We need a compact double-acting air cylinder for clamping, pressing and lifting in jigs. It's for a fixture builder who supplies a large appliance manufacturer, about 12,000 a year. Their drawings call for 32 mm bore and 10 mm stroke, +1/0. Supplier talks come round every year, so nobody wants to be tied to one seal maker. Use standard trade sizes for the wear parts, and let their own people change the seals with hand tools.

At 0.5 MPa it should move 20 kg along its axis, press with 280 N through the whole stroke and pull with at least 300 N. The fixture guides the load sideways. Supply is filtered air from 0.1 to 0.7 MPa, proof pressure is 1.5 MPa, and the shop is between 0 and 60 °C. Light loads should travel at up to 500 mm/s; the 20 kg can go slower. Keep it within 50 mm wide, 55 mm high and 60 mm long with the rod in, and under 250 g.

The fixtures already exist. Their plates have holes on a 34 mm square: some use M6 screws into either end of the cylinder, others long M4 screws right through. The front plate has a 22 mm locating hole that takes up to 4 mm of spigot. Tools go on the rod with an M6 stud, which needs 12 mm of thread, and the fitter has to hold the rod with a 10 mm spanner. Both air connections take R 1/8 fittings and must face the same way, away from the bed. They also want to slide in ordinary 4 mm round cylinder switches and read both ends of travel.

## Design

## What the air has to do

A 32 mm bore has π/4 × 32² = 804 mm². At 0.5 MPa it pushes with 402 N. With a 12 mm rod, 691 mm² is left for pulling, which gives 346 N.

| Case | Force |
|---|---|
| 20 kg lifted | 196 N, 49 % of the push |
| Working press, 280 N | 70 % of the push |
| Push and pull at 0.7 MPa | 563 N and 484 N |
| Pull on the piston joint at 1.5 MPa | 691 × 1.5 = 1.04 kN |
| Rear closure at 1.5 MPa, over a 33 mm seat | 855 × 1.5 = 1.28 kN |

The forces are modest. Length, thin walls and the energy at the stops are harder.

## Closing the ends within 60 mm

| Choice | Taken | Alternative, and why it loses |
|---|---|---|
| End covers | Inside the bore, held by circlips | Screwed caps with an 8 mm plate and a 3.5 mm sealing spigot take 11.5 mm an end against 7.6 mm. The length becomes 62.3 mm, 2.3 mm over the limit, and the cap screws compete with the mounting holes for the corners. |
| Cover retention | Circlip | Staking leaves nothing to reopen with hand tools, and the seat has only 1.8 mm of wall beside the switch slots. |
| Piston joint | M5 button screw into the rod | A 4 mm thin M8 nut on the same 2.5 mm web stands 6.5 mm behind the piston. The rear plate's recess floor is at 6.4 mm. |
| Body | Extruded aluminium | The body's 43 cm³ weighs 116 g in aluminium and about 337 g in steel, over the limit by itself. |

From front to rear the body holds:
- front circlip zone and flange, 7.6 mm
- cover nose, 3.4 mm
- bumper, 1 mm
- free stroke, 10 mm
- piston, 9.5 mm
- magnet holder, 4.4 mm
- bumper, 1 mm
- rear plate, 3.7 mm
- rear circlip zone, 3.9 mm

That makes 44.5 mm. The rod stands 10 mm in front, so the whole is 54.5 mm long. Of those 10 mm the boss covers 4 and the spanner flats take 6. A rod standing 7 mm out would leave 3 mm of flats, too short beside a wide tool for an ordinary spanner about 5 mm thick.

Each cover sits in a 33 mm seat that ends in a 20° cone. The cone stops the cover and also leads the piston seal into the bore. The covers keep 0.1 mm of end play before anodising, so the circlips can spring fully home.

At proof pressure the rear circlip bears on π/4 × (34.7² − 33²) = 90 mm² of groove wall, about 14 MPa. The rear plate is 2.7 mm thick under its recess. As a simply supported disc it sees 1.24 × 1.5 × 16.5²/2.7² ≈ 70 MPa, against a yield of 276 MPa.

## Ports deeper than the wall

From the square's top face to the bore there are only 6 mm, but an R 1/8 fitting needs 7.4 mm of full thread. A 6 mm rib along the top gives the missing depth and puts both ports on one side.

The drilled floor has a 140° point, which leaves 1.0 mm of metal over the bore at the edge of the air hole and 0.8 mm over the end of the cover seat. A 118° point at the same depth would leave under 0.3 mm.

The 2.2 mm air holes open beside parts that are narrower than the bore: the 29 mm cover nose in front and the 30 mm magnet holder behind. The piston seal never reaches either hole in its travel. At 500 mm/s the air in a hole moves at 0.5 × 804/3.8 ≈ 106 m/s. That is below sonic, but the pressure loss needs a test.

## Slots for switches

Six round C-slots run the full length, two in each side and two underneath. Each is 4.2 mm round with a 3.2 mm mouth. They leave 2.3 mm of wall to the bore and 1.0 mm to the circlip grooves, which lie outside the seals. A ring magnet on the piston trips the switches through the aluminium.

## Piston, rod and guidance

The screw, tightened to 4 N m, clamps with about 4/(0.2 × 0.005) = 4 kN, nearly four times the proof pull. The holder's pilot stops 0.5 mm short of the rod's spigot, so the clamp force goes through the piston and not the spigot's end. Under the rod's shoulder the piston sees at most (4000 + 1206)/37 ≈ 141 MPa, with the proof push on top of the clamp force.

The rod runs in an 8 mm PTFE-lined bush. A guide band stands 0.17 mm above the piston and keeps aluminium off aluminium. Their middles are 22 mm apart with the rod in and 12 mm with it out. With the rod out, a side force at the tip loads the bush about 3.2-fold. The fixture must therefore guide the load.

## Stopping without cushions

A nitrile ring stands 1 mm proud at each end. Four grooves in its face let air reach the whole piston. One moulding fits both ends, because its foot is dovetailed inside and out.

20 kg at 500 mm/s carries 2.5 J. Stopped within 1 mm, that means at least 2.5 kN. At 100 mm/s it carries 0.1 J, so the full payload must be throttled to about that speed, by flow controls on the hoses that are not in the model yet. At 500 mm/s, 0.8 kg of moving mass carries the same 0.1 J. The air's push adds about 402 N × 0.3 mm = 0.12 J as a bumper gives, so what the bumpers can take has to be worked out and tested before release.

## Materials and processes at 12,000 a year

| Piece | Material | Process, and what it asks |
|---|---|---|
| Body | Aluminium 6063-T6 | Extruded with rib and slots, so corners are blended 0.4 mm; sawn, bored, drilled, tapped, honed, hard anodised, bore polished |
| Rod cover, rear plate | Aluminium 6061-T6 | Turned from bar, anodised |
| Piston, magnet holder | Aluminium 6061-T6 | Turned from bar |
| Piston rod | Steel C45 | Turned, tapped, flats milled, ground, hard chromed |
| Bumpers, 2 | Nitrile | Moulded, parting at the flat back |

The bore is honed to 32.04 mm because the hard coat then closes it towards 32 mm. The body's taps are 0.05 mm oversize for the same reason.

Bought parts are the bush, guide band, rod seal with wiper, two-way piston seal, three O-rings, ferrite magnet, M5 × 12 screw, two DIN 472 circlips and the label. The cylinder carries no cables. Switch leads leave along the slots, and the hoses go to an outside 5/2 valve. Cylinders ordered for lifting have a check valve with a hand vent in the box.

## Assembly and seal changes

1. Fit O-ring and bumper to the rear plate, push it in from behind and spring in its circlip.
2. Put the piston with its inner O-ring on the rod, then holder and magnet, and tighten the screw with thread locker. The flats hold the rod.
3. Fit piston seal and guide band.
4. Slide the complete rod cover over the rod's tip. Ramps behind the flats ease the seal across.
5. Push this cartridge in from the front, fit the second circlip and stick on the label.

For service any lifted load is propped and the air is let out of both ends, through the hand vent where a check valve is fitted. Then the front circlip comes out and the cartridge follows. Rod seal, piston seal and band change without undoing the piston screw. The piston's inner O-ring does need it undone.

## Check against the brief

| Target | Verdict |
|---|---|
| 32 mm bore, 10 mm stroke +1/0 | 10 mm between bumpers at first touch; they give an estimated 0.3 mm each under air, to be tested |
| 20 kg, 280 N press, 300 N pull at 0.5 MPa | Met: 402 N push, 346 N pull, before an estimated 15 N of seal drag |
| 0.1 to 0.7 MPa | To be tested at the low end, where the pull is 69 N |
| 1.5 MPa proof | To be tested: the closures calculate well below yield, but the rod and piston seals are rated for only 1.0 MPa. Their makers must first confirm them for a proof test at 1.5 MPa, or higher-rated seals must go in |
| 500 mm/s, light loads | To be tested |
| 50 × 55 × 60 mm | Met: about 44 × 50 × 54.5 mm |
| Under 250 g | About 200 g calculated from the pieces' volumes; to be weighed |
| 0 to 60 °C | Suits nitrile; starting at 0 °C to be tested |
| Plates, pilot, ports, rod end, spanner | Met for the 5 mm through holes on a 34 mm square, Rp 1/8, M6 × 12 mm and 10 mm flats. Open for the M6 mounts at both ends: the M6 threads start 5.5 mm below the faces and end at 17 mm, so the length of the fixtures' screws is to be checked, and the buyer asked to change any that are too short or too long. Missed for the boss's height: it is drawn 4 mm high, but the circlip's 0.1 mm of play in its groove lets air push it out to 4.1 mm. It must be made shorter by that play and the tolerances. The boss is turned to 22 h9, at most 22.00 mm once anodised, so it enters any hole that is not under size. The 6 mm long flats take an ordinary spanner even beside a wide tool |
| Switches at both ends | The slots suit 4 mm round types; about 7 mT is estimated in a slot against about 3 mT needed, to be tested |
| Hand-tool service | Met: pliers, a hex key and a 10 mm spanner |
| Standard wear parts | Seals, bush and guide band are chosen by trade size; a second source for the piston seal is to be confirmed. Missed for the bumpers, which need their own mould. Before release they must give way to a standard ring, with other covers that let air past it and fresh stroke and impact tests, unless the buyer agrees to keep them special and own the mould |
| 12,000 a year | Suits an extrusion die, a rubber mould and bar turning; not costed |

I accept the first three of these four weak spots, but not the last:
- The counterbores leave 1.0 mm of wall to the body's sides, and 0.7 mm at their chamfered rims, so screw heads must not be forced in there.
- T-slot switches do not fit.
- The guidance is short.
- Nothing in the cylinder holds the rod when the air is off, so a lifted 20 kg could come down on a hand. Every cylinder ordered for lifting therefore comes with a bought pilot-operated check valve, R 1/8, with a hand vent. It is screwed straight into the port whose air carries the load: the rear one if the rod lifts by pushing, the front one if it lifts by pulling. Its pilot line branches off the other port's hose. Its holding time is still to be tested. The hand vent is opened only once the load is propped, and it lets out the trapped air that could otherwise throw out a cover when the circlip is removed.

The model still has the specially moulded bumpers and their covers.

design.py (build123d, millimetres) builds the pieces and their assembly, and ends with product, the parts list, where each made piece names the folder of its shop programs. Its other words: bodies: what moves as one, the first standing still; joins: how the copies of a body hold; joints: a tree, each at 0 in the pose drawn; flexible: thin and springy; stops: copies that meet at the end of a range; order: each copy with the way it comes from, and how far; show: about six seconds of the product at work; stands: false if it is held, hung or bolted down; mounted: what a wall, door or bench holds; yearly: how many are made in a year; spec: the ratings, loads, sizes and flows of such a product; drives: what moves each axis; tools: tool points with their payload.

FILE: design.py
"""Compact double-acting air cylinder for jigs, 32 mm bore and 10 mm stroke, with a magnet on its piston.

The round pieces and the body are built about z, which points to the rear; y points to the ports.
A depth is measured from the body's front face, with the rod in.
"""
import math

from build123d import *


BORE = 32
STROKE = 10
EDGE_BREAK = 0.3
CORNER_RADIUS = 0.4  # at the foot of turned shoulders
ORING_SQUEEZE = 0.2

# Body
BODY_SQUARE = 44
BODY_LENGTH = 34.5 + STROKE
BODY_CHAMFER = 2  # on all four long edges
AXIS_HEIGHT = BODY_SQUARE / 2
RIB_HEIGHT = 6
RIB_TOP = 16
RIB_FOOT = 23.5
RIB_LEVEL = BODY_SQUARE / 2 + RIB_HEIGHT
PROFILE_RADIUS = 0.4  # blends every corner of the extruded section
HONED_BORE = BORE + 0.04  # 32 H9 once the hard coat has grown in, polished to Ra 0.4 for the piston seal
TAP_OVERSIZE = 0.05  # on the pitch diameter of the body's threads, which the hard coat then brings to size

# C-slots for 4 mm round cylinder switches (SMC D-M9, Festo SMT-10), which slide in from either end;
# two in each side and two underneath
SLOT_SPACING = 10
SLOT_ROUND = 4.2
SLOT_MOUTH = 3.2
SLOT_DEPTH = 4.3

# Air ports
PORT_INSET = 9
PORT_DEPTHS = (PORT_INSET, BODY_LENGTH - PORT_INSET)
PORT_THREAD = 9.728
PORT_PITCH = 0.907
PORT_FULL_THREAD = 7.4  # takes the longest R 1/8 of ISO 7-1, wrenched tight
PORT_TAP_LEAD = 1.4  # run-out of a form E bottoming tap, 1.5 pitches
PORT_THREAD_LENGTH = PORT_FULL_THREAD + PORT_TAP_LEAD
PORT_DRILL = 8.6
PORT_DRILL_DEPTH = PORT_THREAD_LENGTH + 1
PORT_DRILL_POINT = 140  # a flatter floor, which leaves 1 of metal over the bore
PORT_MOUTH = 10.3
PORT_ORIFICE = 2.2
DRILL_POINT = 118

# Mounting holes: M6 from either end, or long M4 socket screws right through
MOUNT_SQUARE = 34
MOUNT_THREAD = 6
MOUNT_PITCH = 1
MOUNT_DRILL = 5
MOUNT_THREAD_DEPTH = 17
MOUNT_COUNTERBORE = 8
MOUNT_COUNTERBORE_DEPTH = 5.5
MOUNT_MOUTH = MOUNT_COUNTERBORE + 2 * EDGE_BREAK
MOUNT_PLACES = [(x * MOUNT_SQUARE / 2, y * MOUNT_SQUARE / 2) for x, y in ((1, 1), (-1, 1), (-1, -1), (1, -1))]

# Circlips DIN 472 33 x 1.2 and their grooves, one at each end
CIRCLIP_THICKNESS = 1.2
CIRCLIP_LUG = 5.4
CIRCLIP_BACK = 3.3
CIRCLIP_HOLE = 2.5
CIRCLIP_GAP = 6.6
CIRCLIP_GROOVE = 34.7
CIRCLIP_GROOVE_WIDTH = 1.3
CIRCLIP_EDGE = 2.6  # of body before the groove
CIRCLIP_LEAD = (0.3, 0.5)  # on the groove's unloaded wall, which the O-ring passes: across, along

# Seats of both covers, alike at both ends; a cone stops the cover and leads the piston seal into the bore
SEAT = 33
SEAT_PLAY = 0.08  # of both covers, before anodising
SEAT_END_PLAY = 0.1  # of both covers to their cones, before anodising, so that the circlips spring fully home
SEAT_LEAD = (0.5, 1.8)  # lead-in for the seals and the circlip: across, along
SEAT_CONE_ANGLE = 20
SEAT_CONE_SLOPE = math.tan(math.radians(SEAT_CONE_ANGLE))
FLANGE = SEAT - SEAT_PLAY
FLANGE_THICKNESS = 3.7
FLANGE_CHAMFER = 0.2
FLANGE_CONE_LENGTH = 0.6
FLANGE_CONE_END = FLANGE - 2 * FLANGE_CONE_LENGTH * SEAT_CONE_SLOPE
FLANGE_DEPTH = CIRCLIP_EDGE + CIRCLIP_GROOVE_WIDTH
FLANGE_END = FLANGE_DEPTH + FLANGE_THICKNESS
SEAT_DEPTH = FLANGE_END + SEAT_END_PLAY - FLANGE_CONE_LENGTH - SEAT_PLAY / 2 / SEAT_CONE_SLOPE
PLATE_DEPTH = BODY_LENGTH - FLANGE_END  # the rear plate is a bare flange

# O-rings
ORING_CORD = 1.5
COVER_ORING = 30
PISTON_ORING = 7.5
ORING_GLAND = ORING_CORD * (1 - ORING_SQUEEZE)
ORING_GROOVE = SEAT - 2 * ORING_GLAND
ORING_GROOVE_WIDTH = 1.85
ORING_LAND = 0.9  # between the groove and the cover's inner face

# Bumpers of 80 Shore A, whose dovetailed foot snaps onto the rod cover's hub or into the rear plate's recess
BUMPER_OUTSIDE = 27
BUMPER_INSIDE = 17
BUMPER_THICKNESS = 2
BUMPER_SEAT = 1
BUMPER_PROUD = BUMPER_THICKNESS - BUMPER_SEAT
BUMPER_GRIP = 0.3  # interference on its hub or in its recess
DOVETAIL_ANGLE = 30
DOVETAIL_HEIGHT = 0.8
DOVETAIL_RADIUS = 0.2
DOVETAIL_BARB = DOVETAIL_HEIGHT * math.tan(math.radians(DOVETAIL_ANGLE))
HUB_NECK = BUMPER_INSIDE + BUMPER_GRIP
HUB = HUB_NECK + 2 * DOVETAIL_BARB
RECESS_FLOOR = BUMPER_OUTSIDE - BUMPER_GRIP
RECESS_MOUTH = RECESS_FLOOR - 2 * DOVETAIL_BARB
BUMPER_VENTS = 4
BUMPER_VENT_WIDTH = 2
BUMPER_VENT_DEPTH = 0.5

# Piston rod
ROD = 12
ROD_PLAY = 0.07  # in the bush, before 0.02 of chrome a side
ROD_REACH = 10
ROD_CHAMFER = 0.5
FLATS_ACROSS = 10
FLATS_LENGTH = 6  # takes an ordinary spanner beside a wide tool
FLATS_RAMP = 30  # eases the rod seal over the flats
FLATS_TURN = 55
ROD_THREAD = 6  # M6 for the tool
ROD_PITCH = 1
ROD_THREAD_DEPTH = 12
ROD_DRILL = 5
ROD_DRILL_DEPTH = 15
ROD_MOUTH = 6.6

# Piston screw ISO 7380 M5 x 12, with thread locker and 4 N m: it clamps holder and piston to the rod's shoulder with 4 kN
SCREW_THREAD = 5
SCREW_PITCH = 0.8
SCREW_LENGTH = 12
SCREW_HEAD = 9.5
SCREW_HEAD_HEIGHT = 2.75
SCREW_HEAD_RIM = 0.4
SCREW_HEAD_TOP = 3.8
SCREW_KEY = 3
SCREW_KEY_DEPTH = 1.8
SCREW_CLEARANCE = 5.5

# The rod's spigot centres the piston and is tapped for the screw
SPIGOT = 8
SPIGOT_PLAY = 0.04
SPIGOT_LENGTH = 7.5
SPIGOT_LEAD = (0.4, 1)  # eases it through the O-ring: across, along
SPIGOT_THREAD_DEPTH = 10
SPIGOT_DRILL = 4.2
SPIGOT_DRILL_DEPTH = 12.5
SPIGOT_MOUTH = 5.4

# Rod cover
BOSS = 22 - 0.03  # 22 h9 once anodised
BOSS_HEIGHT = 4
BOSS_CHAMFER = 0.6
BOSS_NECK = 21.5  # behind the front face, where the squeezed circlip's lugs pass
NOSE = 29  # leaves an air gallery under the front port
NOSE_DEPTH = 11
ROD_HOLE = 12.6
COVER_LENGTH = BOSS_HEIGHT + NOSE_DEPTH

# Rod seal with wiper, and rod bush
ROD_SEAL_OUTSIDE = 18
ROD_SEAL_LENGTH = 4
ROD_SEAL_GROOVE_WIDTH = 4.15
ROD_SEAL_WALL = 2  # keeps the wiper behind the ramps of the flats
SEAL_PRELOAD = 0.25  # of each lip
BUSH_OUTSIDE = 14
BUSH_LENGTH = 8
BUSH_LEAD = (0.2, 0.6)
BUSH_JOINT = 0.2
BUSH_SEAT_LEAD = (0.35, 1)  # across, along

# Piston with seal and guide band
PISTON_DEPTH = NOSE_DEPTH + BUMPER_PROUD + STROKE
PISTON = 31.6  # only the guide band touches the bore
PISTON_LENGTH = 9.5
PISTON_LAND = 1.3
PISTON_SEAL_INSIDE = 24
PISTON_SEAL_WIDTH = 3
PISTON_SEAL_GROOVE_WIDTH = 3.3
BAND_INSIDE = 29
BAND_WIDTH = 2.5
BAND_PLAY = 0.06
BAND_GAP = 1.5
BAND_SCARF = 30
BAND_GROOVE_WIDTH = 2.65
BAND_GROOVE_START = 2 * PISTON_LAND + PISTON_SEAL_GROOVE_WIDTH
PISTON_MOUTH_CHAMFER = 0.5  # clears the radii at the rod's shoulder and the holder's pilot
PISTON_ORING_GROOVE = SPIGOT + 2 * ORING_GLAND
PISTON_ORING_START = 3.5

# Magnet and its holder, smaller than the bore so that air from the rear port passes them
MAGNET_OUTSIDE = 30
MAGNET_INSIDE = 22
MAGNET_THICKNESS = 3
MAGNET_PLAY = 0.3
MAGNET_END_PLAY = 0.2  # the screw does not load the magnet
HOLDER_DEPTH = PISTON_DEPTH + PISTON_LENGTH
HOLDER_LENGTH = PLATE_DEPTH - BUMPER_PROUD - HOLDER_DEPTH
HOLDER_HUB = MAGNET_INSIDE - MAGNET_PLAY
HOLDER_HUB_LENGTH = MAGNET_THICKNESS + MAGNET_END_PLAY
HOLDER_PILOT_LENGTH = 1.5  # in the piston's hole, 0.5 short of the spigot
HOLDER_WEB = 2.5
HOLDER_COUNTERBORE = 11
ROD_SHOULDER = ROD_REACH + PISTON_DEPTH
ROD_LENGTH = ROD_SHOULDER + SPIGOT_LENGTH

LABEL_LENGTH = 30
LABEL_DEPTH = 8
LABEL_LEG = 4
LABEL_CORNER = 1
LABEL_THICKNESS = 0.1

# Ratings
RATED_BAR = 5
HIGHEST_BAR = 7
PROOF_BAR = 15
TOP_SPEED = 500  # with light loads; the full payload is throttled to about 100 mm/s for the bumpers' sake
PISTON_AREA = math.pi / 4 * BORE**2

FROM_BASE = (Align.CENTER, Align.CENTER, Align.MIN)


def cone_height(diameter, angle):
    """Height of a drill's or countersink's point."""
    return diameter / 2 / math.tan(math.radians(angle / 2))


def rims(part, diameter, *heights):
    """The circular edges of one diameter at the given heights along z."""
    return [edge for edge in part.edges().filter_by(GeomType.CIRCLE)
            if math.isclose(2 * edge.radius, diameter, abs_tol=1e-3) and any(math.isclose(edge.arc_center.Z, z, abs_tol=1e-3) for z in heights)]


def ring_sketch(inside, outside, z):
    with BuildSketch(Plane.XY.offset(z)) as ring:
        Circle(outside / 2)
        Circle(inside / 2, mode=Mode.SUBTRACT)
    return ring.sketch


def tapped_hole(mouth, thread, thread_depth, drill, drill_depth, point=DRILL_POINT):
    """The room of a blind tapped hole: countersink, thread and drill point, from z = 0 along +z."""
    with BuildPart() as hole:
        with BuildSketch(Plane.XZ):
            Polygon((0, 0), (mouth / 2, 0), (thread / 2, (mouth - thread) / 2), (thread / 2, thread_depth), (drill / 2, thread_depth),
                    (drill / 2, drill_depth), (0, drill_depth + cone_height(drill, point)), align=None)
        revolve(axis=Axis.Z)
    return hole.part


def body_outline():
    """The extruded section without its bore."""
    half = BODY_SQUARE / 2
    with BuildSketch() as outline:
        Rectangle(BODY_SQUARE, BODY_SQUARE)
        chamfer(outline.vertices(), BODY_CHAMFER)
        Polygon((-RIB_FOOT / 2, half), (RIB_FOOT / 2, half), (RIB_TOP / 2, RIB_LEVEL), (-RIB_TOP / 2, RIB_LEVEL), align=None)
        with PolarLocations(half, 3, start_angle=180, angular_range=270):
            with GridLocations(0, SLOT_SPACING, 1, 2):
                Rectangle(SLOT_DEPTH, SLOT_MOUTH, mode=Mode.SUBTRACT)
                with Locations((SLOT_ROUND / 2 - SLOT_DEPTH, 0)):
                    Circle(SLOT_ROUND / 2, mode=Mode.SUBTRACT)
        fillet(outline.vertices(), PROFILE_RADIUS)
    return outline.sketch


def seat_cone_depth(diameter):
    """How far from its end face the cone of a cover's seat has narrowed to this diameter."""
    return SEAT_DEPTH + (SEAT - diameter) / 2 / SEAT_CONE_SLOPE


def make_body():
    """Extruded body with its port rib."""
    bore, seat, groove, middle = HONED_BORE / 2, SEAT / 2, CIRCLIP_GROOVE / 2, BODY_LENGTH / 2
    section = body_outline()
    port = tapped_hole(PORT_MOUTH, PORT_THREAD, PORT_THREAD_LENGTH, PORT_DRILL, PORT_DRILL_DEPTH, PORT_DRILL_POINT)
    with BuildPart() as body:
        extrude(section, amount=BODY_LENGTH, dir=(0, 0, 1))
        with BuildSketch(Plane.XZ):  # bore, with a cover seat and a circlip groove at each end
            Polygon((0, 0), (seat + SEAT_LEAD[0], 0), (seat, SEAT_LEAD[1]), (seat, CIRCLIP_EDGE), (groove, CIRCLIP_EDGE), (groove, FLANGE_DEPTH),
                    (seat + CIRCLIP_LEAD[0], FLANGE_DEPTH), (seat, FLANGE_DEPTH + CIRCLIP_LEAD[1]), (seat, SEAT_DEPTH),
                    (bore, seat_cone_depth(HONED_BORE)), (bore, middle), (0, middle), align=None)
            mirror(about=Plane.XZ.offset(-middle))
        revolve(axis=Axis.Z, mode=Mode.SUBTRACT)
        for end in (Plane.XY.reverse(), Plane.XY.offset(BODY_LENGTH)):  # mounting holes
            with Locations(end), Locations(*MOUNT_PLACES):
                CounterBoreHole(MOUNT_THREAD / 2, MOUNT_COUNTERBORE / 2, MOUNT_COUNTERBORE_DEPTH, MOUNT_THREAD_DEPTH)
                CounterSinkHole(MOUNT_DRILL / 2, MOUNT_MOUTH / 2, BODY_LENGTH, counter_sink_angle=90)
        with Locations(*[Location((0, RIB_LEVEL, depth), (90, 0, 0)) for depth in PORT_DEPTHS]):  # air ports
            add(port, mode=Mode.SUBTRACT)
            Cylinder(PORT_ORIFICE / 2, RIB_LEVEL, align=FROM_BASE, mode=Mode.SUBTRACT)
    return body.part


def make_rod_cover():
    """Front cover with the pilot boss; z = 0 is the face of the boss."""
    flange_start, flange_end = BOSS_HEIGHT + FLANGE_DEPTH, BOSS_HEIGHT + FLANGE_END
    cone_start = flange_end - FLANGE_CONE_LENGTH
    nose_end = COVER_LENGTH - BUMPER_SEAT
    oring_groove = ring_sketch(ORING_GROOVE, SEAT, flange_end - ORING_LAND)
    seal_groove = ring_sketch(ROD, ROD_SEAL_OUTSIDE, ROD_SEAL_WALL)
    with BuildPart() as cover:
        for diameter, start, end in ((BOSS, 0, BOSS_HEIGHT), (BOSS_NECK, BOSS_HEIGHT, flange_start), (FLANGE, flange_start, cone_start), (NOSE, flange_end, nose_end)):
            with BuildSketch(Plane.XY.offset(start)):
                Circle(diameter / 2)
            extrude(amount=end - start)
        with Locations((0, 0, cone_start)):
            Cone(FLANGE / 2, FLANGE_CONE_END / 2, FLANGE_CONE_LENGTH, align=FROM_BASE)
        with BuildSketch(Plane.XZ):  # dovetailed hub for the bumper
            Polygon((0, nose_end), (HUB_NECK / 2, nose_end), (HUB / 2, nose_end + DOVETAIL_HEIGHT), (HUB / 2, COVER_LENGTH), (0, COVER_LENGTH), align=None)
        revolve(axis=Axis.Z)
        with Locations((0, 0, COVER_LENGTH)):
            CounterBoreHole(ROD_HOLE / 2, BUSH_OUTSIDE / 2, BUSH_LENGTH)
        with Locations((0, 0, COVER_LENGTH - BUSH_SEAT_LEAD[1])):
            Cone(BUSH_OUTSIDE / 2, BUSH_OUTSIDE / 2 + BUSH_SEAT_LEAD[0], BUSH_SEAT_LEAD[1], align=FROM_BASE, mode=Mode.SUBTRACT)
        extrude(oring_groove, amount=-ORING_GROOVE_WIDTH, mode=Mode.SUBTRACT)
        extrude(seal_groove, amount=ROD_SEAL_GROOVE_WIDTH, mode=Mode.SUBTRACT)
        chamfer(rims(cover, BOSS, 0), BOSS_CHAMFER)
        chamfer(rims(cover, FLANGE, flange_start), FLANGE_CHAMFER)
        chamfer(rims(cover, NOSE, nose_end) + rims(cover, ROD_HOLE, 0), EDGE_BREAK)
        fillet(rims(cover, NOSE, flange_end), CORNER_RADIUS)
        fillet(rims(cover, HUB_NECK, nose_end), DOVETAIL_RADIUS)
    return cover.part


def make_piston_rod():
    """Rod with wrench flats and a blind tapped hole in each end; z = 0 is its tip."""
    rod, spigot = ROD - ROD_PLAY, SPIGOT - SPIGOT_PLAY
    across, along = SPIGOT_LEAD
    ramp = (ROD - FLATS_ACROSS) / 2 / math.tan(math.radians(FLATS_RAMP))
    tool_thread = tapped_hole(ROD_MOUTH, ROD_THREAD, ROD_THREAD_DEPTH, ROD_DRILL, ROD_DRILL_DEPTH)
    screw_thread = tapped_hole(SPIGOT_MOUTH, SCREW_THREAD, SPIGOT_THREAD_DEPTH, SPIGOT_DRILL, SPIGOT_DRILL_DEPTH)
    with BuildPart() as piston_rod:
        Cylinder(rod / 2, ROD_SHOULDER, align=FROM_BASE)
        Cylinder(spigot / 2, ROD_LENGTH - along, align=FROM_BASE)
        with Locations((0, 0, ROD_LENGTH - along)):
            Cone(spigot / 2, spigot / 2 - across, along, align=FROM_BASE)
        chamfer(rims(piston_rod, rod, 0), ROD_CHAMFER)
        chamfer(rims(piston_rod, rod, ROD_SHOULDER), EDGE_BREAK)
        fillet(rims(piston_rod, spigot, ROD_SHOULDER), CORNER_RADIUS)
        with BuildSketch(Plane.YZ):  # wrench flats
            Polygon((FLATS_ACROSS / 2, 0), (ROD / 2, 0), (ROD / 2, FLATS_LENGTH + ramp), (FLATS_ACROSS / 2, FLATS_LENGTH), align=None)
            mirror(about=Plane.YZ)
        extrude(amount=ROD / 2, both=True, mode=Mode.SUBTRACT)
        add(tool_thread, mode=Mode.SUBTRACT)
        with Locations(Location((0, 0, ROD_LENGTH), (180, 0, 0))):
            add(screw_thread, mode=Mode.SUBTRACT)
    return piston_rod.part


def make_piston():
    """z = 0 is the face that bears on the rod's shoulder."""
    seal_groove = ring_sketch(PISTON_SEAL_INSIDE, BORE, PISTON_LAND)
    band_groove = ring_sketch(BAND_INSIDE, BORE, BAND_GROOVE_START)
    oring_groove = ring_sketch(SPIGOT, PISTON_ORING_GROOVE, PISTON_ORING_START)
    with BuildPart() as piston:
        Cylinder(PISTON / 2, PISTON_LENGTH, align=FROM_BASE)
        Hole(SPIGOT / 2)
        extrude(seal_groove, amount=PISTON_SEAL_GROOVE_WIDTH, mode=Mode.SUBTRACT)
        extrude(band_groove, amount=BAND_GROOVE_WIDTH, mode=Mode.SUBTRACT)
        extrude(oring_groove, amount=ORING_GROOVE_WIDTH, mode=Mode.SUBTRACT)
        chamfer(rims(piston, PISTON, 0, PISTON_LENGTH), EDGE_BREAK)
        chamfer(rims(piston, SPIGOT, 0, PISTON_LENGTH), PISTON_MOUTH_CHAMFER)
    return piston.part


def make_magnet_holder():
    """Flanged hub that carries the magnet and takes the screw's head; z = 0 lies on the piston."""
    pilot = SPIGOT - SPIGOT_PLAY
    with BuildPart() as holder:
        for diameter, start, end in ((pilot, -HOLDER_PILOT_LENGTH, 0), (HOLDER_HUB, 0, HOLDER_HUB_LENGTH), (MAGNET_OUTSIDE, HOLDER_HUB_LENGTH, HOLDER_LENGTH)):
            with BuildSketch(Plane.XY.offset(start)):
                Circle(diameter / 2)
            extrude(amount=end - start)
        with Locations((0, 0, HOLDER_LENGTH)):
            CounterBoreHole(SCREW_CLEARANCE / 2, HOLDER_COUNTERBORE / 2, HOLDER_LENGTH - HOLDER_WEB)
        chamfer(rims(holder, pilot, -HOLDER_PILOT_LENGTH) + rims(holder, HOLDER_HUB, 0) + rims(holder, SCREW_CLEARANCE, HOLDER_WEB)
                + rims(holder, MAGNET_OUTSIDE, HOLDER_LENGTH) + rims(holder, HOLDER_COUNTERBORE, HOLDER_LENGTH), EDGE_BREAK)
        fillet(rims(holder, pilot, 0) + rims(holder, HOLDER_HUB, HOLDER_HUB_LENGTH), CORNER_RADIUS)
    return holder.part


def make_piston_screw():
    """z = 0 is the underside of its button head."""
    head, top, height = SCREW_HEAD / 2, SCREW_HEAD_TOP / 2, SCREW_HEAD_HEIGHT
    with BuildPart() as screw:
        with BuildSketch(Plane.XZ):
            with BuildLine():
                Polyline((top, height), (0, height), (0, -SCREW_LENGTH), (SCREW_THREAD / 2, -SCREW_LENGTH), (SCREW_THREAD / 2, 0), (head, 0), (head, SCREW_HEAD_RIM))
                RadiusArc((top, height), (head, SCREW_HEAD_RIM), SCREW_THREAD)
            make_face()
        revolve(axis=Axis.Z)
        chamfer(rims(screw, SCREW_THREAD, -SCREW_LENGTH), SCREW_PITCH / 2)
        with BuildSketch(Plane.XY.offset(height)):
            RegularPolygon(SCREW_KEY / 2, 6, major_radius=False)
        extrude(amount=-SCREW_KEY_DEPTH, mode=Mode.SUBTRACT)
    return screw.part


def make_rear_plate():
    """z = 0 is its inner face; the cone lies in the rear seat, the outer face on the circlip."""
    oring_groove = ring_sketch(ORING_GROOVE, SEAT, ORING_LAND)
    with BuildPart() as plate:
        Cone(FLANGE_CONE_END / 2, FLANGE / 2, FLANGE_CONE_LENGTH, align=FROM_BASE)
        with Locations((0, 0, FLANGE_CONE_LENGTH)):
            Cylinder(FLANGE / 2, FLANGE_THICKNESS - FLANGE_CONE_LENGTH, align=FROM_BASE)
        with BuildSketch(Plane.XZ):  # dovetailed recess for the bumper
            Polygon((0, 0), (RECESS_MOUTH / 2, 0), (RECESS_MOUTH / 2, BUMPER_SEAT - DOVETAIL_HEIGHT), (RECESS_FLOOR / 2, BUMPER_SEAT), (0, BUMPER_SEAT), align=None)
        revolve(axis=Axis.Z, mode=Mode.SUBTRACT)
        fillet(rims(plate, RECESS_FLOOR, BUMPER_SEAT), DOVETAIL_RADIUS)
        extrude(oring_groove, amount=ORING_GROOVE_WIDTH, mode=Mode.SUBTRACT)
        chamfer(rims(plate, FLANGE, FLANGE_THICKNESS), FLANGE_CHAMFER)
    return plate.part


def make_bumper():
    """Rubber end stop; the grooves in its striking face let air onto the whole piston."""
    inner, outer = BUMPER_INSIDE / 2, BUMPER_OUTSIDE / 2
    with BuildPart() as bumper:
        with BuildSketch(Plane.XZ):
            Polygon((inner, 0), (outer, 0), (outer - DOVETAIL_BARB, DOVETAIL_HEIGHT), (outer - DOVETAIL_BARB, BUMPER_THICKNESS),
                    (inner + DOVETAIL_BARB, BUMPER_THICKNESS), (inner + DOVETAIL_BARB, DOVETAIL_HEIGHT), align=None)
        revolve(axis=Axis.Z)
        with BuildSketch(Plane.XY.offset(BUMPER_THICKNESS)):
            with PolarLocations(BUMPER_OUTSIDE / 2, BUMPER_VENTS):
                Rectangle(BUMPER_INSIDE, BUMPER_VENT_WIDTH)
        extrude(amount=-BUMPER_VENT_DEPTH, mode=Mode.SUBTRACT)
    return bumper.part


def make_rod_seal():
    """Heel and wiper lip at z = 0; the two pressure lips open toward the piston."""
    inner, outer, length = ROD / 2, ROD_SEAL_OUTSIDE / 2, ROD_SEAL_LENGTH
    middle = (inner + outer) / 2
    with BuildPart() as seal:
        with BuildSketch(Plane.XZ):
            Polygon((inner - SEAL_PRELOAD, 0.3), (inner + 0.2, 0), (outer, 0), (outer, 0.45 * length),
                    (outer + SEAL_PRELOAD, 0.85 * length), (outer - 0.5, length), (middle + 0.3, 0.55 * length),
                    (middle - 0.3, 0.55 * length), (inner + 0.5, length), (inner - SEAL_PRELOAD, 0.85 * length),
                    (inner + 0.3, 0.5 * length), (inner + 0.3, 0.3 * length), align=None)
        revolve(axis=Axis.Z)
    return seal.part


def make_piston_seal():
    """Narrow two-way seal of Z section, with a grease groove in its crown; z = 0 is its middle."""
    inner, outer, half = PISTON_SEAL_INSIDE / 2 - SEAL_PRELOAD, BORE / 2 + SEAL_PRELOAD, PISTON_SEAL_WIDTH / 2
    middle = (inner + outer) / 2
    with BuildPart() as seal:
        with BuildSketch(Plane.XZ):
            with Locations((middle, 0)):
                RectangleRounded(outer - inner, 2 * half, 0.6)
            for side in (-1, 1):
                Polygon((middle + side * 0.1, side * half), (middle + side * 0.8, -side * 0.4), (middle + side * 1.2, side * half), align=None, mode=Mode.SUBTRACT)
            with Locations((outer, 0)):
                Circle(0.35, mode=Mode.SUBTRACT)
        revolve(axis=Axis.Z)
    return seal.part


def make_guide_band():
    ring = ring_sketch(BAND_INSIDE, BORE - BAND_PLAY, 0)
    with BuildPart() as band:
        extrude(ring, amount=BAND_WIDTH)
        with Locations((0, BORE / 2, BAND_WIDTH / 2)):
            Box(BAND_GAP, BORE / 2, 2 * BAND_WIDTH, rotation=(0, BAND_SCARF, 0), mode=Mode.SUBTRACT)
    return band.part


def make_magnet():
    ring = ring_sketch(MAGNET_INSIDE, MAGNET_OUTSIDE, 0)
    with BuildPart() as magnet:
        extrude(ring, amount=MAGNET_THICKNESS)
        chamfer(magnet.edges().filter_by(GeomType.CIRCLE), EDGE_BREAK)
    return magnet.part


def make_rod_bush():
    across, along = BUSH_LEAD
    inner, outer = ROD / 2, BUSH_OUTSIDE / 2
    with BuildPart() as bush:
        with BuildSketch(Plane.XZ):
            Polygon((inner + across, 0), (outer - across, 0), (outer, along), (outer, BUSH_LENGTH - along), (outer - across, BUSH_LENGTH),
                    (inner + across, BUSH_LENGTH), (inner, BUSH_LENGTH - across), (inner, across), align=None)
        revolve(axis=Axis.Z)
        with Locations((outer, 0, 0)):
            Box(outer, BUSH_JOINT, BUSH_LENGTH, align=FROM_BASE, mode=Mode.SUBTRACT)
    return bush.part


def make_oring(inside):
    with BuildPart() as oring:
        Torus((inside + ORING_CORD) / 2, ORING_CORD / 2)
    return oring.part


def make_circlip():
    """As sprung into its groove, with the gap at -y."""
    outer = CIRCLIP_GROOVE / 2
    reach, across = outer - CIRCLIP_LUG + CIRCLIP_HOLE, CIRCLIP_GAP / 2 + CIRCLIP_HOLE
    turn = math.asin(across / reach)
    with BuildPart() as ring:
        with BuildSketch() as flat:
            Circle(outer + CIRCLIP_BACK)
            with Locations((0, -0.2 * CIRCLIP_BACK)):
                Circle(outer - 0.8 * CIRCLIP_BACK, mode=Mode.SUBTRACT)  # off centre: the ring thins toward its lugs
            with Locations(Location((0, 0, 0), (0, 0, math.degrees(turn)))):
                with Locations((-CIRCLIP_GAP / 4, -outer)):
                    Rectangle(2 * CIRCLIP_HOLE + CIRCLIP_GAP / 2, 2 * CIRCLIP_LUG)
            mirror(about=Plane.YZ)
            Circle(outer, mode=Mode.INTERSECT)
            Rectangle(CIRCLIP_GAP, 2 * outer, align=(Align.CENTER, Align.MAX), mode=Mode.SUBTRACT)
            fillet(flat.vertices(), 0.2 * CIRCLIP_BACK)
            with Locations(*[(side * across, -reach * math.cos(turn)) for side in (-1, 1)]):
                Circle(CIRCLIP_HOLE / 2, mode=Mode.SUBTRACT)  # for the pliers
        extrude(amount=CIRCLIP_THICKNESS)
    return ring.part


def make_label():
    """Film folded over a chamfered edge of the body; the origin is the corner that the chamfer takes off."""
    reach, film = BODY_CHAMFER + LABEL_LEG, LABEL_THICKNESS
    fold = BODY_CHAMFER - film * math.tan(math.radians(45 / 2))
    with BuildPart() as label:
        with BuildSketch():
            Polygon((reach, 0), (reach, film), (fold, film), (-film, -fold), (-film, -reach), (0, -reach), (0, -BODY_CHAMFER), (BODY_CHAMFER, 0), align=None)
        extrude(amount=LABEL_LENGTH)
        fillet([edge for edge in label.edges() if math.isclose(edge.length, film, abs_tol=1e-3)], LABEL_CORNER)
    return label.part


def on_axis(depth, turn=0):
    """Place on the cylinder's axis, with z to the rear and y up."""
    return Location((0, depth, AXIS_HEIGHT), (-90, 0, 180 + turn))


if __name__ == "__main__":
    bumper, cover_oring, circlip = make_bumper(), make_oring(COVER_ORING), make_circlip()
    assembly = Compound(children=[
        on_axis(0) * make_body(),  # Body-1
        on_axis(PLATE_DEPTH) * make_rear_plate(),  # Rear plate-1
        on_axis(-BOSS_HEIGHT) * make_rod_cover(),  # Rod cover-1
        on_axis(NOSE_DEPTH - BUSH_LENGTH) * make_rod_bush(),  # Rod bush-1
        on_axis(ROD_SEAL_WALL - BOSS_HEIGHT) * make_rod_seal(),  # Rod seal-1
        on_axis(FLANGE_END - ORING_LAND - ORING_GROOVE_WIDTH / 2) * cover_oring,  # Cover O-ring-1
        on_axis(PLATE_DEPTH + ORING_LAND + ORING_GROOVE_WIDTH / 2) * cover_oring,  # Cover O-ring-2
        on_axis(NOSE_DEPTH - BUMPER_SEAT) * bumper,  # Bumper-1
        on_axis(PLATE_DEPTH + BUMPER_SEAT) * Rotation(0, 180, 0) * bumper,  # Bumper-2
        on_axis(FLANGE_DEPTH - CIRCLIP_THICKNESS) * circlip,  # Circlip-1
        on_axis(BODY_LENGTH - FLANGE_DEPTH) * circlip,  # Circlip-2
        on_axis(-ROD_REACH, FLATS_TURN) * make_piston_rod(),  # Piston rod-1
        on_axis(PISTON_DEPTH) * make_piston(),  # Piston-1
        on_axis(PISTON_DEPTH + PISTON_LAND + PISTON_SEAL_GROOVE_WIDTH / 2) * make_piston_seal(),  # Piston seal-1
        on_axis(PISTON_DEPTH + BAND_GROOVE_START + (BAND_GROOVE_WIDTH - BAND_WIDTH) / 2) * make_guide_band(),  # Guide band-1
        on_axis(PISTON_DEPTH + PISTON_ORING_START + ORING_GROOVE_WIDTH / 2) * make_oring(PISTON_ORING),  # Piston O-ring-1
        on_axis(HOLDER_DEPTH) * make_magnet_holder(),  # Magnet holder-1
        on_axis(HOLDER_DEPTH + MAGNET_END_PLAY / 2) * make_magnet(),  # Magnet-1
        on_axis(HOLDER_DEPTH + HOLDER_WEB) * make_piston_screw(),  # Piston screw-1
        on_axis(LABEL_DEPTH) * Location((-BODY_SQUARE / 2, BODY_SQUARE / 2, 0)) * make_label(),  # Label-1
    ])

FRONT, REAR = [0, -1, 0], [0, 1, 0]
ROD_TIP = [0, -ROD_REACH, AXIS_HEIGHT]
RATED_PUSH = round(PISTON_AREA * RATED_BAR / 10)
PEAK_PUSH = round(PISTON_AREA * HIGHEST_BAR / 10)
PEAK_PULL = round((PISTON_AREA - math.pi / 4 * ROD**2) * HIGHEST_BAR / 10)
PORT_MOUTHS = [[0, depth, AXIS_HEIGHT + RIB_LEVEL - 1] for depth in PORT_DEPTHS]
BODY_THREADS = [
    *({"male": False, "d": PORT_THREAD, "pitch": PORT_PITCH, "from": [0, RIB_LEVEL, depth], "to": [0, RIB_LEVEL - PORT_THREAD_LENGTH, depth]} for depth in PORT_DEPTHS),
    *({"male": False, "d": MOUNT_THREAD, "pitch": MOUNT_PITCH, "from": [x, y, end + way * MOUNT_COUNTERBORE_DEPTH], "to": [x, y, end + way * MOUNT_THREAD_DEPTH]}
      for x, y in MOUNT_PLACES for end, way in ((0, 1), (BODY_LENGTH, -1))),
]
ROD_THREADS = [
    {"male": False, "d": ROD_THREAD, "pitch": ROD_PITCH, "from": [0, 0, 0], "to": [0, 0, ROD_THREAD_DEPTH]},
    {"male": False, "d": SCREW_THREAD, "pitch": SCREW_PITCH, "from": [0, 0, ROD_LENGTH], "to": [0, 0, ROD_LENGTH - SPIGOT_THREAD_DEPTH]},
]

product = {
    "name": "Compact air cylinder, 32 bore x 10 stroke",
    "yearly": 12000,
    "pieces": {
        "Body": {"folder": "body", "material": "aluminium 6063-T6", "finish": "anodised aluminium", "threads": BODY_THREADS},
        "Rod cover": {"folder": "rod_cover", "material": "aluminium 6061-T6", "finish": "anodised aluminium"},
        "Rear plate": {"folder": "rear_plate", "material": "aluminium 6061-T6", "finish": "anodised aluminium"},
        "Piston rod": {"folder": "piston_rod", "material": "steel C45", "finish": "chrome", "threads": ROD_THREADS},
        "Piston": {"folder": "piston", "material": "aluminium 6061-T6", "finish": "aluminium"},
        "Magnet holder": {"folder": "magnet_holder", "material": "aluminium 6061-T6", "finish": "aluminium"},
        "Bumper": {"folder": "bumper", "material": "rubber NBR", "finish": "black rubber"},
        "Rod bush": {"bought": "wrapped composite bush 12 x 14 x 8", "material": "mild steel strip with sintered bronze and PTFE lining", "finish": "tin-plated steel", "grams": 2.4},
        "Rod seal": {"bought": "pneumatic rod lip seal with wiper 12 x 18 x 4, NBR, 10 bar", "material": "rubber NBR", "finish": "black rubber", "grams": 0.6},
        "Piston seal": {"bought": "pneumatic two-way piston seal 32 x 24 x 3, NBR, 10 bar", "material": "rubber NBR", "finish": "black rubber", "grams": 1.2},
        "Guide band": {"bought": "split piston guide ring 32 x 29 x 2.5, bronze-filled PTFE", "material": "PTFE", "finish": "brown plastic", "grams": 1.1, "flexible": True},
        "Cover O-ring": {"bought": "ORING 30x1.5", "material": "rubber NBR"},
        "Piston O-ring": {"bought": "ORING 7.5x1.5", "material": "rubber NBR"},
        "Piston screw": {"bought": "ISO7380 M5x12"},
        "Magnet": {"bought": "bonded ferrite ring magnet 30 x 22 x 3, magnetised along", "material": "bonded ferrite", "finish": "dark grey plastic", "grams": 3.5},
        "Circlip": {"bought": "bore circlip DIN 472 33 x 1.2, groove 34.7 x 1.3", "material": "spring steel", "finish": "blackened spring steel", "grams": 2.4, "flexible": True},
        "Label": {"bought": "self-adhesive polyester label 30 x 11", "material": "PET", "finish": "black plastic", "grams": 0.05, "flexible": True},
    },
    "bodies": {
        "frame": ["Body-1"],
        "rod": ["Piston rod-1", "Piston-1", "Piston seal-1", "Guide band-1", "Piston O-ring-1", "Magnet holder-1", "Magnet-1", "Piston screw-1"],
    },
    "joins": [
        ["Rod bush-1", "Rod cover-1", "press"],
        ["Bumper-1", "Rod cover-1", "snap"],
        ["Bumper-2", "Rear plate-1", "snap"],
        ["Label-1", "Body-1", "glue"],
    ],
    "joints": [{"name": "stroke", "type": "slide", "on": "frame", "moves": "rod", "at": [0, 0, AXIS_HEIGHT], "axis": FRONT, "range": [0, STROKE]}],
    # The bumpers give about 0.3 each under air, so the stroke is 10 +1/0.
    "stops": [
        {"joint": "stroke", "at": 0, "between": ["Magnet holder-1", "Bumper-2"]},
        {"joint": "stroke", "at": STROKE, "between": ["Piston-1", "Bumper-1"]},
    ],
    # Air from an outside 5/2 valve is the only supply: the rear port extends the rod, the front port retracts it.
    # For lifting, a check valve from the box goes into the port whose air carries the load.
    "drives": [{"joint": "stroke", "by": ["Body-1", "Piston-1"], "rated": RATED_PUSH, "peak": PEAK_PUSH, "speed": TOP_SPEED, "brake": False}],
    "tools": [{"on": "Piston rod-1", "at": ROD_TIP, "payload_kg": 20}],  # half the rated push, along the axis; the fixture guides the load, the rod does not carry it sideways
    # Bore, rod and all seals get a film of lithium grease, 1 g in all.
    "order": [
        {"put": ["Body-1"]},
        {"group": "rear end", "steps": [
            {"put": ["Rear plate-1"]},
            {"put": ["Cover O-ring-2"], "from": REAR, "travel": 10},
            {"put": ["Bumper-2"], "from": FRONT, "travel": 10},
        ]},
        {"put": ["@rear end"], "from": REAR, "travel": 15},
        {"put": ["Circlip-2"], "from": REAR, "travel": 15},
        {"group": "cartridge", "steps": [
            {"put": ["Piston rod-1"]},
            {"group": "piston", "steps": [
                {"put": ["Piston-1"]},
                {"put": ["Piston O-ring-1"], "from": REAR, "travel": 15},
            ]},
            {"put": ["@piston"], "from": REAR, "travel": 25},
            {"group": "magnet", "steps": [
                {"put": ["Magnet holder-1"]},
                {"put": ["Magnet-1"], "from": FRONT, "travel": 10},
            ]},
            {"put": ["@magnet"], "from": REAR, "travel": 15},
            {"put": ["Piston screw-1"], "from": REAR, "travel": 20},  # the rod is held by its flats
            {"put": ["Piston seal-1"], "from": REAR, "travel": 25},
            {"put": ["Guide band-1"], "from": REAR, "travel": 20},
            {"group": "front end", "steps": [
                {"put": ["Rod cover-1"]},
                {"put": ["Rod bush-1"], "from": REAR, "travel": 15},
                {"put": ["Rod seal-1"], "from": FRONT, "travel": 15},
                {"put": ["Cover O-ring-1"], "from": REAR, "travel": 15},
                {"put": ["Bumper-1"], "from": REAR, "travel": 10},
            ]},
            {"put": ["@front end"], "from": FRONT, "travel": 25},
        ]},
        {"put": ["@cartridge"], "from": FRONT, "travel": 45},
        {"put": ["Circlip-1"], "from": FRONT, "travel": 15},
        {"put": ["Label-1"], "from": [1, 0, 1], "travel": 10},
    ],
    "show": [
        {"move": {"stroke": STROKE}, "seconds": 1.5},
        {"move": {"stroke": STROKE}, "seconds": 0.8},
        {"move": {"stroke": 0}, "seconds": 1.5},
        {"move": {"stroke": STROKE}, "seconds": 0.6},
        {"move": {"stroke": STROKE}, "seconds": 0.8},
        {"move": {"stroke": 0}, "seconds": 0.8},
    ],
    "stands": False,
    "mounted": ["Body-1"],  # by the fixture's own screws
    "spec": {
        "size": [BODY_SQUARE, BODY_LENGTH + ROD_REACH, BODY_SQUARE + RIB_HEIGHT],
        "grams": 225,
        "mates": [["Body-1", "Rp1/8"], ["Body-1", "M6"], ["Body-1", f"holes {MOUNT_SQUARE}"], ["Piston rod-1", "M6"]],
        "work": [{"drive": "stroke", "by": "fluid", "out": "stroke", "travel": STROKE, "newtons": 280, "rated": RATED_PUSH}],
        "loads": [{"in": "Body-1", "bar": PROOF_BAR}, {"on": "Piston rod-1", "newtons": PEAK_PUSH, "way": REAR, "at": ROD_TIP},
                  {"on": "Piston rod-1", "newtons": PEAK_PULL, "way": FRONT, "at": ROD_TIP}],
        "flows": [
            {"of": "air", "bar": HIGHEST_BAR, "in": PORT_MOUTHS[0], "out": [0, PISTON_DEPTH - STROKE / 2, AXIS_HEIGHT - (BORE + ROD) / 4]},
            {"of": "air", "bar": HIGHEST_BAR, "in": PORT_MOUTHS[1], "out": [0, PLATE_DEPTH + BUMPER_SEAT / 2, AXIS_HEIGHT]},
        ],
    },
}
